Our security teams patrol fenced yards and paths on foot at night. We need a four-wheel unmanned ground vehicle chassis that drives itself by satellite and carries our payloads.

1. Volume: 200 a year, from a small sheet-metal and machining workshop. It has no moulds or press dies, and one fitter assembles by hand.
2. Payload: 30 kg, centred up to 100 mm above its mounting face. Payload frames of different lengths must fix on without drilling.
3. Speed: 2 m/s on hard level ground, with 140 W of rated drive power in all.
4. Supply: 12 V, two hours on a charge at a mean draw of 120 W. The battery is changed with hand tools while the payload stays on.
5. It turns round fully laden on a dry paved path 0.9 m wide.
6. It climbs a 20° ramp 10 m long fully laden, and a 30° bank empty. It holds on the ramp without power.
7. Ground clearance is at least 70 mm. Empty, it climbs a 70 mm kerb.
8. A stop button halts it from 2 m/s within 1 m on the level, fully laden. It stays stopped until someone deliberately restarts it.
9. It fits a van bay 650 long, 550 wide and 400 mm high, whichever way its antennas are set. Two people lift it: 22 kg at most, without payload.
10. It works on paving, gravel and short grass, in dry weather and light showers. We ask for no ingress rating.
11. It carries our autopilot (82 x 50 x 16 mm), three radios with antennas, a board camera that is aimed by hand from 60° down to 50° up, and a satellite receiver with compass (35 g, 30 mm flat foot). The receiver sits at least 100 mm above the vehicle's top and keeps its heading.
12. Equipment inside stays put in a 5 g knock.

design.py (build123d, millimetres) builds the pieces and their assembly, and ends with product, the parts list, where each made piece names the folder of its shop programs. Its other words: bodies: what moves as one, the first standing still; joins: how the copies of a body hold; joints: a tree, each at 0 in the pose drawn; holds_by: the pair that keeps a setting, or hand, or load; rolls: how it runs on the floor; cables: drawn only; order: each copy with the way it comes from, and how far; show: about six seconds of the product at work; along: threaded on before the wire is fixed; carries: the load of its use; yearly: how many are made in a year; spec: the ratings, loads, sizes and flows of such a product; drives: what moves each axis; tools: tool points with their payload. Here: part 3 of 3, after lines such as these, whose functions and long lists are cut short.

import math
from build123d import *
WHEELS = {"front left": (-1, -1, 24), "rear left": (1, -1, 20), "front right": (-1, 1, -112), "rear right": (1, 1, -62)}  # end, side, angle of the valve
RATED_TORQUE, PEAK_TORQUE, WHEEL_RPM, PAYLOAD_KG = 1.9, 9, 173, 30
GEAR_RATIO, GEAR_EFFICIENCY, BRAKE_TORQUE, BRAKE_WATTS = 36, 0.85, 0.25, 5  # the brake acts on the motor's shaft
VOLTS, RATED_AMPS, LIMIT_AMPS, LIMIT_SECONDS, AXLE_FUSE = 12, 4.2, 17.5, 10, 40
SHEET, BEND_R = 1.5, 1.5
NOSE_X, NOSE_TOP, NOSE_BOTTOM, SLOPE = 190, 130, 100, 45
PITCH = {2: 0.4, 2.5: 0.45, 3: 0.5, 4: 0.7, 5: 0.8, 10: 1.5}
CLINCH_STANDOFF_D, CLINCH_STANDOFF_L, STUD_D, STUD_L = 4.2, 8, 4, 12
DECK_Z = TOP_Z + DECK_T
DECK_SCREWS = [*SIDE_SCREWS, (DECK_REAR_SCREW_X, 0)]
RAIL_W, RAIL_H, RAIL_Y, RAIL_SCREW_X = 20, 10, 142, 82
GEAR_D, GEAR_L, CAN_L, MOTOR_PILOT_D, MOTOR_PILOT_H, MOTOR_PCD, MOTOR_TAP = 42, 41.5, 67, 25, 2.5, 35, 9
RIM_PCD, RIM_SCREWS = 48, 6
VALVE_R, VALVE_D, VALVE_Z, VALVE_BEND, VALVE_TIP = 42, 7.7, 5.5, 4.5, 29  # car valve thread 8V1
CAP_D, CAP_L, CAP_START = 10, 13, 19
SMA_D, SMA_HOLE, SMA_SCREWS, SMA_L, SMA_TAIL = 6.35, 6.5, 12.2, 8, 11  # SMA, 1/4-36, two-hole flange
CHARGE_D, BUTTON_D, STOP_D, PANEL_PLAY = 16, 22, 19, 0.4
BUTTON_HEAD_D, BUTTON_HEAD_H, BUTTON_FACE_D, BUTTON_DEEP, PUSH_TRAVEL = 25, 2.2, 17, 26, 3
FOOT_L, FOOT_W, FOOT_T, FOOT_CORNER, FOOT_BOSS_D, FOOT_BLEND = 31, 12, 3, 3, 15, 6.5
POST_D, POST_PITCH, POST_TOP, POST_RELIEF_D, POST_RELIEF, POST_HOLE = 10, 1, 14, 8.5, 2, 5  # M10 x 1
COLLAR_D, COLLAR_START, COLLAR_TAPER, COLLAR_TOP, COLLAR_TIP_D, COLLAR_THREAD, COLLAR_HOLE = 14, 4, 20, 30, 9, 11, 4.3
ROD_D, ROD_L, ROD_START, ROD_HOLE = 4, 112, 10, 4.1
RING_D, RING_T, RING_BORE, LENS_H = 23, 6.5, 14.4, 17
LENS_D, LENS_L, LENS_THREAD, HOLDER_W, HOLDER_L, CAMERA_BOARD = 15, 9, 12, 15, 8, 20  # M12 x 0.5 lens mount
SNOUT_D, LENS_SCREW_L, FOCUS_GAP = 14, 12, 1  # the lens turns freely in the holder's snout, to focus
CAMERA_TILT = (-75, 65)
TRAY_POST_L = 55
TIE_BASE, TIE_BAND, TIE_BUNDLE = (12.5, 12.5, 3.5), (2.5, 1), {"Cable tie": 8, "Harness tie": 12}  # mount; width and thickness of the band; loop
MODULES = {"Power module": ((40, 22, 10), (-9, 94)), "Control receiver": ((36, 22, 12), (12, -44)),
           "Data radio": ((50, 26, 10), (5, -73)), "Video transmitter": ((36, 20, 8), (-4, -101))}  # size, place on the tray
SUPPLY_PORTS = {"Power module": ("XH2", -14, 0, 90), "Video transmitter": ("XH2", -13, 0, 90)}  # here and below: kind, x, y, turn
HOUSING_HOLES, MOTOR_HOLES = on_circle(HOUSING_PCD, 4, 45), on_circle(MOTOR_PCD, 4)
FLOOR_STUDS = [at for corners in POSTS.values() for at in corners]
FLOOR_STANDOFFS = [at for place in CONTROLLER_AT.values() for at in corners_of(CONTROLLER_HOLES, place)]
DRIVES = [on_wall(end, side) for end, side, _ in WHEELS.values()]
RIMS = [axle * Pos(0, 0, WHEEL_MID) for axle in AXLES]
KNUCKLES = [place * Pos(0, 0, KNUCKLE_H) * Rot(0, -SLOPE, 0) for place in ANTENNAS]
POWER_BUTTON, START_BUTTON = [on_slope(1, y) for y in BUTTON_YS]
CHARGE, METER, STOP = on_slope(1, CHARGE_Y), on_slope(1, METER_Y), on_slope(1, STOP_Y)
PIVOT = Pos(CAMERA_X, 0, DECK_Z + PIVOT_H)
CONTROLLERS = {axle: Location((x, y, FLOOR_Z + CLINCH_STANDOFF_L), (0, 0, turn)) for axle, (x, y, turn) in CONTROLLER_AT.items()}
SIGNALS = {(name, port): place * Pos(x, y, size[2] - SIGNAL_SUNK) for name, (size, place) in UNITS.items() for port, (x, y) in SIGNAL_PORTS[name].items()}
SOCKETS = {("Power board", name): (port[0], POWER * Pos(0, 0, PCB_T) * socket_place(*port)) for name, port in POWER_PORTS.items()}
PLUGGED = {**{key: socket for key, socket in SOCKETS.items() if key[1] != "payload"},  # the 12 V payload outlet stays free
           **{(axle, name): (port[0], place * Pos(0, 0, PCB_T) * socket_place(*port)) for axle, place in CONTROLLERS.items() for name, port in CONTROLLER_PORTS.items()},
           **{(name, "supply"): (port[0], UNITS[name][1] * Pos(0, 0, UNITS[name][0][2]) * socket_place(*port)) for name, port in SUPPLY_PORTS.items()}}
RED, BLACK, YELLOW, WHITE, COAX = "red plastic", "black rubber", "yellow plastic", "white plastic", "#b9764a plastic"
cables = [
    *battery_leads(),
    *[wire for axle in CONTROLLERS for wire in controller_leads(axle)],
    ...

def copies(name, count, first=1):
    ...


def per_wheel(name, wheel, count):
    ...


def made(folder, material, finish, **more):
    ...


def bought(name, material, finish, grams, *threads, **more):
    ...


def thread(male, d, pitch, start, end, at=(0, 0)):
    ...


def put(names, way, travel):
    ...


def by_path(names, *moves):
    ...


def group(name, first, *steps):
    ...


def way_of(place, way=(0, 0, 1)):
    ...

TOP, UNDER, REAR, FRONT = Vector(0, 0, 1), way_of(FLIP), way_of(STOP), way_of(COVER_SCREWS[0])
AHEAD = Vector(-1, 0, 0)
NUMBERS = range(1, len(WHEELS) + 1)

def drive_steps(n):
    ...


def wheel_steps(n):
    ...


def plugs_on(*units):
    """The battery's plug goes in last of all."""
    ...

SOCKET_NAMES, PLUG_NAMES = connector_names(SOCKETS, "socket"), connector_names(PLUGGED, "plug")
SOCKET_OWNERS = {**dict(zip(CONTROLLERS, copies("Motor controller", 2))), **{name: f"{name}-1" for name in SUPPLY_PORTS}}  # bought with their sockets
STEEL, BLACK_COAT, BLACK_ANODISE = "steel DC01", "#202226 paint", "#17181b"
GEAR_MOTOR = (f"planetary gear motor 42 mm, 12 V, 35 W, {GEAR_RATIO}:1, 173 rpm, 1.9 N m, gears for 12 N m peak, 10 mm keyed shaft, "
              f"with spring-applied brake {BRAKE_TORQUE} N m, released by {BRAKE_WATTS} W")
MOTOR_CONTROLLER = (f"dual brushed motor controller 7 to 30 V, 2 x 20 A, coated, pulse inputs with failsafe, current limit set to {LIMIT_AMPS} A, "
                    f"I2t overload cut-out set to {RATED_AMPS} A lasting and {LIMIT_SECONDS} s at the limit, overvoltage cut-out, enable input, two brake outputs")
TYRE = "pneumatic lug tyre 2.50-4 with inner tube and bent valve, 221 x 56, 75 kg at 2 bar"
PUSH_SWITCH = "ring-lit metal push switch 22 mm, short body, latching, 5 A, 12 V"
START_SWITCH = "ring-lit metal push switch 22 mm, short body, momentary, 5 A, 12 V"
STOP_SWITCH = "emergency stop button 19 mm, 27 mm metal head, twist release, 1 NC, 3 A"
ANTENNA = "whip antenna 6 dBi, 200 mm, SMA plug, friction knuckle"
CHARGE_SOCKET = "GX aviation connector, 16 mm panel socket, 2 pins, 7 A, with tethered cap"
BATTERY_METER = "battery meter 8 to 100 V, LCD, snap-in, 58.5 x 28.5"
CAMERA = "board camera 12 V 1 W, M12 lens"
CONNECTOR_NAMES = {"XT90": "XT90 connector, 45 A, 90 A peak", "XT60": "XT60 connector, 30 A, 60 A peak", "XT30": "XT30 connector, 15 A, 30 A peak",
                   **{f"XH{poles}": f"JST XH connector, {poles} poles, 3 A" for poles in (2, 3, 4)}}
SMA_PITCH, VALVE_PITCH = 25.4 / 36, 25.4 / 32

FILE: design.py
WHEEL_PIECES = {"Tyre": 1, "Inner tube": 1, "Valve": 1, "Valve cap": 1, "Inner rim": 1, "Outer rim": 1, "Hub": 1, "Rim screw": RIM_SCREWS, "Rim nut": RIM_SCREWS, "Axle": 1, "Hub key": 1,
                "Thrust ring": 1, "Inner spacer": 1, "Bearing inner ring": 2, "Axle washer": 1, "Lock washer": 1, "Axle nut": 1, "Gearhead shaft": 1, "Motor key": 1}

product = {
    "name": "Four-wheel skid-steer patrol rover",
    "yearly": 200,
    "pieces": {
        "Tub": made("tub", STEEL, BLACK_COAT),
        "Front panel": made("front_panel", STEEL, BLACK_COAT),
        "Rear panel": made("rear_panel", STEEL, BLACK_COAT),
        "Motor plate": made("motor_plate", "mild steel S235", BLACK_COAT),
        "Front cover": made("front_cover", STEEL, BLACK_COAT),
        "Deck": made("deck", "aluminium 5052-H32", BLACK_COAT),
        "Rail": made("rail", "aluminium 6063-T6", "aluminium"),
        "Motor mount": made("motor_mount", "aluminium 6061-T6", "aluminium"),
        "Bearing housing": made("bearing_housing", "aluminium 6061-T6", "aluminium"),
        "Inner spacer": made("inner_spacer", "stainless steel 303", "stainless steel"),
        "Thrust ring": made("thrust_ring", "stainless steel 303", "stainless steel"),
        "Axle": made("axle", "steel C45", "zinc steel"),
        "Hub": made("hub", "aluminium 6061-T6", "aluminium"),
        "Inner rim": made("inner_rim", "structural steel S355", "#c4c8cc paint"),
        "Outer rim": made("outer_rim", "structural steel S355", "#c4c8cc paint"),
        "Mast foot": made("mast_foot", "aluminium 7075-T6", BLACK_ANODISE, threads=[thread(True, POST_D, POST_PITCH, POST_TOP, FOOT_T + POST_RELIEF)]),
        "Mast collar": made("mast_collar", "aluminium 6061-T6", BLACK_ANODISE, threads=[thread(False, POST_D, POST_PITCH, 0, COLLAR_THREAD)]),
        "Mast ferrule": made("mast_ferrule", "aluminium 6061-T6", "aluminium"),
        "Mast rod": bought("pultruded carbon fibre mast rod 4 x 112", "carbon fibre", "black plastic", 2.2),
        "Mast plate": made("mast_plate", "aluminium 6061-T6", BLACK_ANODISE),
        "Camera foot": made("camera_foot", "PETG", "#2fe04a plastic"),
        "Camera ring": made("camera_ring", "PETG", "#2fe04a plastic"),
        "Friction washer": made("friction_washer", "silicone", "black rubber"),
        "Cable bush": made("cable_bush", "PETG", "#17181b plastic"),
        "Battery tray": made("battery_tray", STEEL, "zinc steel"),
        "Battery strap": made("battery_strap", STEEL, "zinc steel"),
        "Battery pad": made("battery_pad", "foam", "dark grey foam"),
        "Strap pad": made("strap_pad", "foam", "dark grey foam"),
        "Damping pad": made("damping_pad", "foam", "dark grey foam"),
        "Electronics tray": made("electronics_tray", "aluminium 5052-H32", "aluminium"),
        "Power board": made("power_board", "FR4", "green plastic"),  # lacquered after soldering, with sockets and fuse holders masked
        "Gearhead": bought(GEAR_MOTOR, "steel and zinc", "steel", 290, *[thread(False, 4, PITCH[4], 0, -MOTOR_TAP, at) for at in MOTOR_HOLES]),
        "Motor": bought(GEAR_MOTOR, "zinc steel", "grey zinc steel", 340),
        "Motor brake": bought(GEAR_MOTOR, "steel", "blackened steel", 150),
        "Gearhead shaft": bought(GEAR_MOTOR, "steel C45", "steel", 18),
        "Motor key": bought("parallel key DIN6885 A 3 x 3 x 14, steel C45", "steel C45", "bright steel", 0.9),
        "Hub key": bought("parallel key DIN6885 A 4 x 4 x 12, steel C45", "steel C45", "bright steel", 1.4),
        "Bearing outer ring": {"bought": "BEARING 6001"},
        "Bearing inner ring": {"bought": "BEARING 6001"},
        "Circlip": bought("bore circlip DIN 472 28 x 1.2, groove 29.4 x 1.3", "spring steel", "blackened spring steel", 1.8, flexible=True),
        "Tyre": bought(TYRE, "rubber", "#2b2c2e rubber", 560),
        "Inner tube": bought(TYRE, "butyl rubber", "black rubber", 120),
        "Valve": bought(TYRE, "brass", "brass", 8, thread(True, VALVE_D, VALVE_PITCH, VALVE_TIP, CAP_START, (VALVE_R, 0))),
        "Valve cap": bought("tyre valve cap", "PP", "black plastic", 0.6, thread(False, VALVE_D, VALVE_PITCH, 0, VALVE_TIP - CAP_START)),
        "Satellite receiver": bought("satellite receiver with compass, 67 mm, 5 V 0.5 W", "ABS", "#1d1f23 plastic", 35),
        "Camera": bought(CAMERA, "ABS", "black plastic", 5, thread(False, LENS_THREAD, 0.5, RING_T, 1 - HOLDER_L)),
        "Camera lens": bought("M12 board lens 2.8 mm, 15 mm barrel", "aluminium and glass", "black plastic", 5, thread(True, LENS_THREAD, 0.5, 0, -LENS_SCREW_L)),  # focused once and locked with lacquer, so no joint
        "Camera plug": bought(CAMERA, "PA6", "white plastic", 0.3),
        "Antenna socket": bought("SMA socket, two-hole flange", "brass", "brass", 4, thread(True, SMA_D, SMA_PITCH, SMA_L, 1),
                                 *[thread(False, 2.5, PITCH[2.5], -SHEET, -SHEET - 2.5, (x * SMA_SCREWS / 2, 0)) for x in (-1, 1)]),
        "Antenna base": bought(ANTENNA, "ABS and brass", "#1d1f23 plastic", 7, thread(False, SMA_D, SMA_PITCH, 2, SMA_L)),
        "Antenna whip": bought(ANTENNA, "ABS", "#1d1f23 plastic", 13),
        "Charge socket": bought(CHARGE_SOCKET, "zinc alloy, nickel plated", "nickel", 12, thread(True, CHARGE_D, 1, 0, -10)),
        "Socket cap": bought(CHARGE_SOCKET, "silicone", "#1090e8 rubber", 2),
        "Charge socket nut": bought(CHARGE_SOCKET, "brass, nickel plated", "nickel", 2, thread(False, CHARGE_D, 1, 0, 3)),
        "Push switch": bought(PUSH_SWITCH, "stainless steel 304", "stainless steel", 29, thread(True, BUTTON_D, 1, 0, -16)),
        "Push button": bought(PUSH_SWITCH, "stainless steel 304", "stainless steel", 5),
        "Push switch nut": bought(PUSH_SWITCH, "nickel brass", "nickel", 5, thread(False, BUTTON_D, 1, 0, 3)),
        "Start switch": bought(START_SWITCH, "stainless steel 304", "stainless steel", 29, thread(True, BUTTON_D, 1, 0, -16)),
        "Start button": bought(START_SWITCH, "stainless steel 304", "stainless steel", 5),
        "Start switch nut": bought(START_SWITCH, "nickel brass", "nickel", 5, thread(False, BUTTON_D, 1, 0, 3)),
        "Stop switch": bought(STOP_SWITCH, "stainless steel 304", "stainless steel", 22, thread(True, STOP_D, 1, 0, -12)),
        "Stop button": bought(STOP_SWITCH, "aluminium", "#c8182e paint", 14),
        "Stop switch nut": bought(STOP_SWITCH, "nickel brass", "nickel", 4, thread(False, STOP_D, 1, 0, 3)),
        "Battery meter": bought(BATTERY_METER, "ABS", "#15161a plastic", 18),
        "Meter display": bought(BATTERY_METER, "glass", "#8c9a90 plastic", 1),
        "Meter key": bought(BATTERY_METER, "ABS", "light grey plastic", 0.1),
        "Battery": bought("lithium battery pack 12 V 25 Ah with protection board and thermistor, 80 A, sealed", "cells in a PVC sleeve", "#2458b8 plastic", 1875),
        "Motor controller": bought(MOTOR_CONTROLLER, "FR4", "green plastic", 60),
        "Controller sink": bought(MOTOR_CONTROLLER, "aluminium", "aluminium", 29),
        "Autopilot": bought("autopilot with inertial sensors, 5 V 2 W", "ABS", "dark grey plastic", 40),
        "Power module": bought("power module 12 V to 5 V 2 A, with voltage sensing", "ABS", "black plastic", 20),
        "Control receiver": bought("control receiver 2.4 GHz, 5 V 0.3 W", "ABS", "black plastic", 12),
        "Data radio": bought("data radio 915 MHz, 5 V 0.5 W", "ABS", "black plastic", 16),
        "Video transmitter": bought("video transmitter 5.8 GHz, 12 V 3 W, with 12 V outlet for the camera", "aluminium", "red paint", 12),
        "Signal plug": bought("JST GH plug", "PA6", "white plastic", 0.3),
        **{name: bought("cable tie 2.5 wide in an adhesive mount 12.5 x 12.5", "PA6", WHITE, 0.6) for name in TIE_BUNDLE},
        **{f"{kind} {what}": bought(CONNECTOR_NAMES[kind], "PA6 and brass", YELLOW if kind.startswith("XT") else WHITE, {"XT90": 7.5, "XT60": 3.5, "XT30": 1}.get(kind, 0.4))
           for what, connectors in (("socket", SOCKETS), ("plug", PLUGGED)) for kind, _ in connectors.values()},
        "Tray post": bought("brass hexagon pillar M4 x 55, tapped 12 deep at both ends", "brass", "brass", 17,
                            thread(False, 4, PITCH[4], 0, STUD_L), thread(False, 4, PITCH[4], TRAY_POST_L, TRAY_POST_L - STUD_L)),
        "Lock washer": bought("spring lock washer M10, DIN 127 B, 10.2 x 18.1 x 2.2", "zinc steel", "zinc steel", 2.6),
        # Screws that don't end in a lock nut, and the mast's collar, go in with medium thread locker; it isn't listed as a join
        **{name: {"bought": size, "finish": "blackened steel"} for name, size in {"Cover screw": "ISO7380 M3x6", "Deck screw": "ISO7380 M3x8", "Mast screw": "ISO7380 M3x8"}.items()},
        **{name: {"bought": size, "finish": "stainless steel"} for name, size in {
            "Rail screw": "ISO10642 M4x10", "Socket screw": "ISO7380 M2.5x5", "Board screw": "ISO7380 M3x8", "Tray screw": "ISO7380 M4x10", "Motor screw": "ISO4762 M4x25",
            "Housing screw": "ISO4762 M5x20", "Rim screw": "ISO4762 M4x20", "Pivot screw": "ISO4762 M2x12", "Pivot nut": "ISO10511 M2", "Rim nut": "ISO10511 M4",
            "Axle nut": "ISO7040 M10", "Axle washer": "ISO7089 M10", "Keeper screw": "ISO7380 M3x10", "Strap screw": "ISO7380 M4x6"}.items()},
        **{name: {"bought": size} for name, size in {"Clinch nut M3": "CLINCH M3", "Clinch nut M4": "CLINCH M4", "Floor stud": "STUD M4x12", "Floor standoff": "STANDOFF M3x8"}.items()},
    },
    "bodies": {
        "body": ["Tub-1"],
        **{name: [copy for piece, count in WHEEL_PIECES.items() for copy in per_wheel(piece, n, count)] for n, name in zip(NUMBERS, WHEELS)},
        "camera": ["Camera ring-1", "Camera lens-1", "Camera-1", "Camera plug-1", "Friction washer-1", "Pivot screw-1", "Pivot nut-1"],
        **{f"antenna {n}": [f"Antenna whip-{n}"] for n in (1, 2, 3)},
        "power button": ["Push button-1"], "start button": ["Start button-1"], "stop button": ["Stop button-1"],
    },

    "joins": [
        *[[name, "Tub-1", "weld"] for name in ("Front panel-1", "Rear panel-1")],  # TIG along the side walls and the floor
        *[[name, "Tub-1", "weld"] for name in copies("Motor plate", 4)],  # spot welds
        # Nuts, studs and standoffs are self-clinching: the sheet flows into their grooves
        *[[nut, sheet, "press"] for nut, sheet in zip(copies("Clinch nut M3", 11), ["Front panel-1"] * 4 + ["Tub-1"] * 4 + ["Rear panel-1"] + ["Deck-1"] * 2)],
        *[[nut, sheet, "press"] for nut, sheet in zip(copies("Clinch nut M4", 5), ["Deck-1"] * 4 + ["Battery tray-1"])],
        *[[name, "Tub-1", "press"] for name in copies("Floor stud", len(FLOOR_STUDS)) + copies("Floor standoff", len(FLOOR_STANDOFFS))],
        *[[ring, f"Axle-{n}", "press"] for n in NUMBERS for ring in per_wheel("Bearing inner ring", n, 2)],
        *[[f"Circlip-{n}", f"Bearing housing-{n}", "snap"] for n in NUMBERS],  # closed with pliers, it springs into its groove
        *[[f"Tyre-{n}", f"{rim}-{n}", "press"] for n in NUMBERS for rim in ("Inner rim", "Outer rim")],  # it is the air that presses the beads on seats and flanges
        ["Mast ferrule-1", "Mast rod-1", "glue"], ["Mast plate-1", "Mast rod-1", "glue"], ["Camera-1", "Camera ring-1", "glue"],  # epoxy
        *[[bush, "Deck-1", "glue"] for bush in copies("Cable bush", 2)],  # a bead of silicone, which peels off when a lead is changed
        ["Meter display-1", "Battery meter-1", "glue"],  # as it is sold
        # From here to the ties, "glue" is adhesive tape or a part's own adhesive back, whose thickness isn't drawn
        ["Satellite receiver-1", "Mast plate-1", "glue"], ["Camera foot-1", "Deck-1", "glue"],
        ["Battery pad-1", "Battery tray-1", "glue"], *[[pad, "Battery strap-1", "glue"] for pad in copies("Strap pad", 2)],
        ["Damping pad-1", "Electronics tray-1", "glue"], ["Autopilot-1", "Damping pad-1", "glue"],
        *[[f"{name}-1", "Electronics tray-1", "glue"] for name in MODULES],
        *[[tie, sheet, "glue"] for tie, sheet in zip(copies("Harness tie", 2) + copies("Cable tie", 2), ["Tub-1"] * 2 + ["Deck-1"] * 2)],
        ["Battery meter-1", "Rear panel-1", "snap"],
        *[[name, "Power board-1", "solder"] for name in SOCKET_NAMES.values()],
        # Plugs are pulled by hand: XT plugs hold by their spring contacts, XH and GH plugs by their catches
        *[[name, SOCKET_NAMES.get(key) or SOCKET_OWNERS[key[0]], "press"] for key, name in PLUG_NAMES.items()],
        *[[plug, f"{unit}-1", "press"] for plug, (unit, _) in zip(copies("Signal plug", len(SIGNALS)), SIGNALS)],
    ],
    "joints": [
        *[{"name": name, "type": "hinge", "on": "body", "moves": name, "at": list(rim.position), "axis": [0, -1, 0]} for name, rim in zip(WHEELS, RIMS)],
        {"name": "camera tilt", "type": "hinge", "on": "body", "moves": "camera", "at": list(PIVOT.position), "axis": [0, 1, 0], "range": list(CAMERA_TILT), "holds_by": ["Friction washer-1", "Camera foot-1"]},
        # Each antenna also swivels about its socket, and the stop button turns to release; neither is a joint here
        *[{"name": f"antenna {n}", "type": "hinge", "on": "body", "moves": f"antenna {n}", "at": list(knuckle.position), "axis": [0, 1, 0], "range": [SLOPE - 90, SLOPE],
           "holds_by": [f"Antenna whip-{n}", f"Antenna base-{n}"]} for n, knuckle in zip((1, 2, 3), KNUCKLES)],
        *[{"name": name, "type": "slide", "on": "body", "moves": name, "at": list(place.position), "axis": list(-REAR), "range": [0, PUSH_TRAVEL]}
          for name, place in zip(("power button", "start button", "stop button"), (POWER_BUTTON, START_BUTTON, STOP))],
    ],
    "drives": [{"joint": name, "by": [f"Gearhead-{n}", f"Gearhead shaft-{n}"], "rated": RATED_TORQUE, "peak": PEAK_TORQUE, "speed": WHEEL_RPM * 6, "brake": True} for n, name in zip(NUMBERS, WHEELS)],
    "rolls": {"along": list(AHEAD), "wheels": [[name, f"Tyre-{n}"] for n, name in zip(NUMBERS, WHEELS)]},
    "tools": [{"on": "Deck-1", "at": [0, 0, DECK_Z + RAIL_H], "payload_kg": PAYLOAD_KG}],
    "carries": [{"on": copies("Rail", 2), "newtons": round(PAYLOAD_KG * 9.81)}],
    "cables": cables,
    "order": [
        {"put": ["Tub-1"]},
        *[put(f"Motor plate-{n}", -way_of(DRIVES[n - 1]), 30) for n in NUMBERS],
        group("front panel", "Front panel-1", put(["Clinch nut M3-1", "Clinch nut M3-3"], -FRONT, 60), put(["Clinch nut M3-2", "Clinch nut M3-4"], -AHEAD, 90)),
        group("rear panel", "Rear panel-1", put("Clinch nut M3-9", UNDER, 120)),
        put("@front panel", AHEAD, 100), put("@rear panel", -AHEAD, 100),
        put(copies("Floor stud", len(FLOOR_STUDS)) + copies("Floor standoff", len(FLOOR_STANDOFFS)), UNDER, 20),
        *[by_path(copies("Clinch nut M3", 2, first), UNDER * 10, (0, way * 30, 0), TOP * 30) for first, way in ((5, 1), (7, -1))],
        # The body is powder coated here, with its threads and cut-outs masked; wires are soldered and laid as their parts go in
        by_path(copies("Antenna socket", 3), -REAR * 15, AHEAD * 70, (0, 15, 0), TOP * 70), put(copies("Socket screw", 6), REAR, 12),
        put(["Charge socket-1", "Socket cap-1"], REAR, 25), by_path("Charge socket nut-1", -REAR * 20, AHEAD * 70, TOP * 75),
        *[put([f"{name} switch-1", f"{name} button-1"], REAR, 40) for name in ("Push", "Start")], by_path(["Push switch nut-1", "Start switch nut-1"], -REAR * 35, AHEAD * 60, TOP * 85),
        put(["Stop switch-1", "Stop button-1"], REAR, 35), by_path("Stop switch nut-1", -REAR * 28, (-65, -20, 0), TOP * 80),
        put(["Battery meter-1", "Meter display-1", *copies("Meter key", 2)], REAR, 25),
        *[step for n in NUMBERS for step in drive_steps(n)],
        *[put([f"Motor controller-{n}", f"Controller sink-{n}"], TOP, 120) for n in (1, 2)], put(copies("Board screw", len(FLOOR_STANDOFFS)), TOP, 130),
        put(plugs_on(*CONTROLLERS), TOP, 120), by_path(copies("Harness tie", 2), (0, -30, 0), TOP * 55), put(copies("Tray post", len(FLOOR_STUDS)), TOP, 130),
        group("power board", "Power board-1", put(list(SOCKET_NAMES.values()), TOP, 20)),
        by_path("@power board", TOP * 5, -AHEAD * 22, TOP * 70), put(copies("Tray screw", 4), TOP, 75),
        group("tray", "Electronics tray-1", put(["Damping pad-1", *[f"{name}-1" for name in MODULES]], TOP, 20), put("Autopilot-1", TOP, 20)),
        by_path("@tray", TOP * 5, AHEAD * 15, TOP * 70), put(copies("Tray screw", 4, 5), TOP, 75),
        group("battery tray", "Battery tray-1", put("Clinch nut M4-5", UNDER, 10), put("Battery pad-1", TOP, 60)),
        by_path("@battery tray", TOP * 26, -AHEAD * 50, TOP * 50), put(copies("Tray screw", 4, 9), TOP, 75),
        put(plugs_on("Power board", *SUPPLY_PORTS) + copies("Signal plug", len(SIGNALS)), TOP, 70),
        *[step for n in NUMBERS for step in wheel_steps(n)],
        group("mast", "Mast rod-1", put("Mast ferrule-1", UNDER, 15), put("Mast collar-1", TOP, ROD_L + 15), put("Mast plate-1", TOP, 15), put("Satellite receiver-1", TOP, 15)),
        group("camera", "Camera ring-1", put(["Camera-1", "Camera plug-1"], -AHEAD, 20), put("Camera lens-1", AHEAD, 20), put("Friction washer-1", UNDER, 20), put("Camera foot-1", UNDER, 20),
              put("Pivot nut-1", (0, -1, 0), 10), put("Pivot screw-1", (0, 1, 0), 25)),
        group("deck", "Deck-1", put(copies("Clinch nut M4", 4) + copies("Clinch nut M3", 2, 10), UNDER, 10),
              put(copies("Rail", 2), TOP, 20), put(copies("Rail screw", 4), TOP, 25),
              put("Mast foot-1", TOP, 20), put(copies("Mast screw", 2), TOP, 25), put("@mast", TOP, 20), put("@camera", TOP, 20),
              put(copies("Cable bush", 2) + copies("Cable tie", 2), UNDER, 10)),  # once the leads' plugs are through the holes
        put("@deck", TOP, 40), put(copies("Deck screw", len(DECK_SCREWS)), TOP, 20),
        # The battery goes in through the hatch, as it does when it is changed
        group("strap", "Battery strap-1", put(copies("Strap pad", 2), UNDER, 55)),
        put("Battery-1", AHEAD, 210), put("@strap", AHEAD, 220), put("Strap screw-1", TOP, 50), put("XT90 plug-1", AHEAD, 85),
        put("Front cover-1", AHEAD, 60), put(["Cover screw-1", "Cover screw-3"], FRONT, 15), put(["Cover screw-2", "Cover screw-4"], AHEAD, 15),
        *[put([f"Antenna base-{n}", f"Antenna whip-{n}"], REAR, 15) for n in (1, 2, 3)],
    ],
    "show": [
        {"move": {"power button": PUSH_TRAVEL}, "seconds": 0.4},
        {"move": {"start button": PUSH_TRAVEL}, "seconds": 0.3},
        {"move": {"start button": 0, "camera tilt": -15}, "seconds": 0.6},
        {"move": {"roll": 700}, "seconds": 2.2},
        {"move": {"roll": 0}, "seconds": 2.2},
        {"move": {"stop button": PUSH_TRAVEL}, "seconds": 0.4},
    ],
    "spec": {
        "size": [512, 495, None],  # the width is over the valve caps
        "grams": 19000,
        "volts": VOLTS, "watts": 140, "run_hours": 2,  # 140 W is the four motors' rating; the two hours are at a mean draw of 120 W
        "loads": [{"joint": name, "newton_metres": round(BRAKE_TORQUE * GEAR_RATIO / GEAR_EFFICIENCY, 1)} for name in WHEELS],  # a braked wheel takes more than a driven one
    },
}
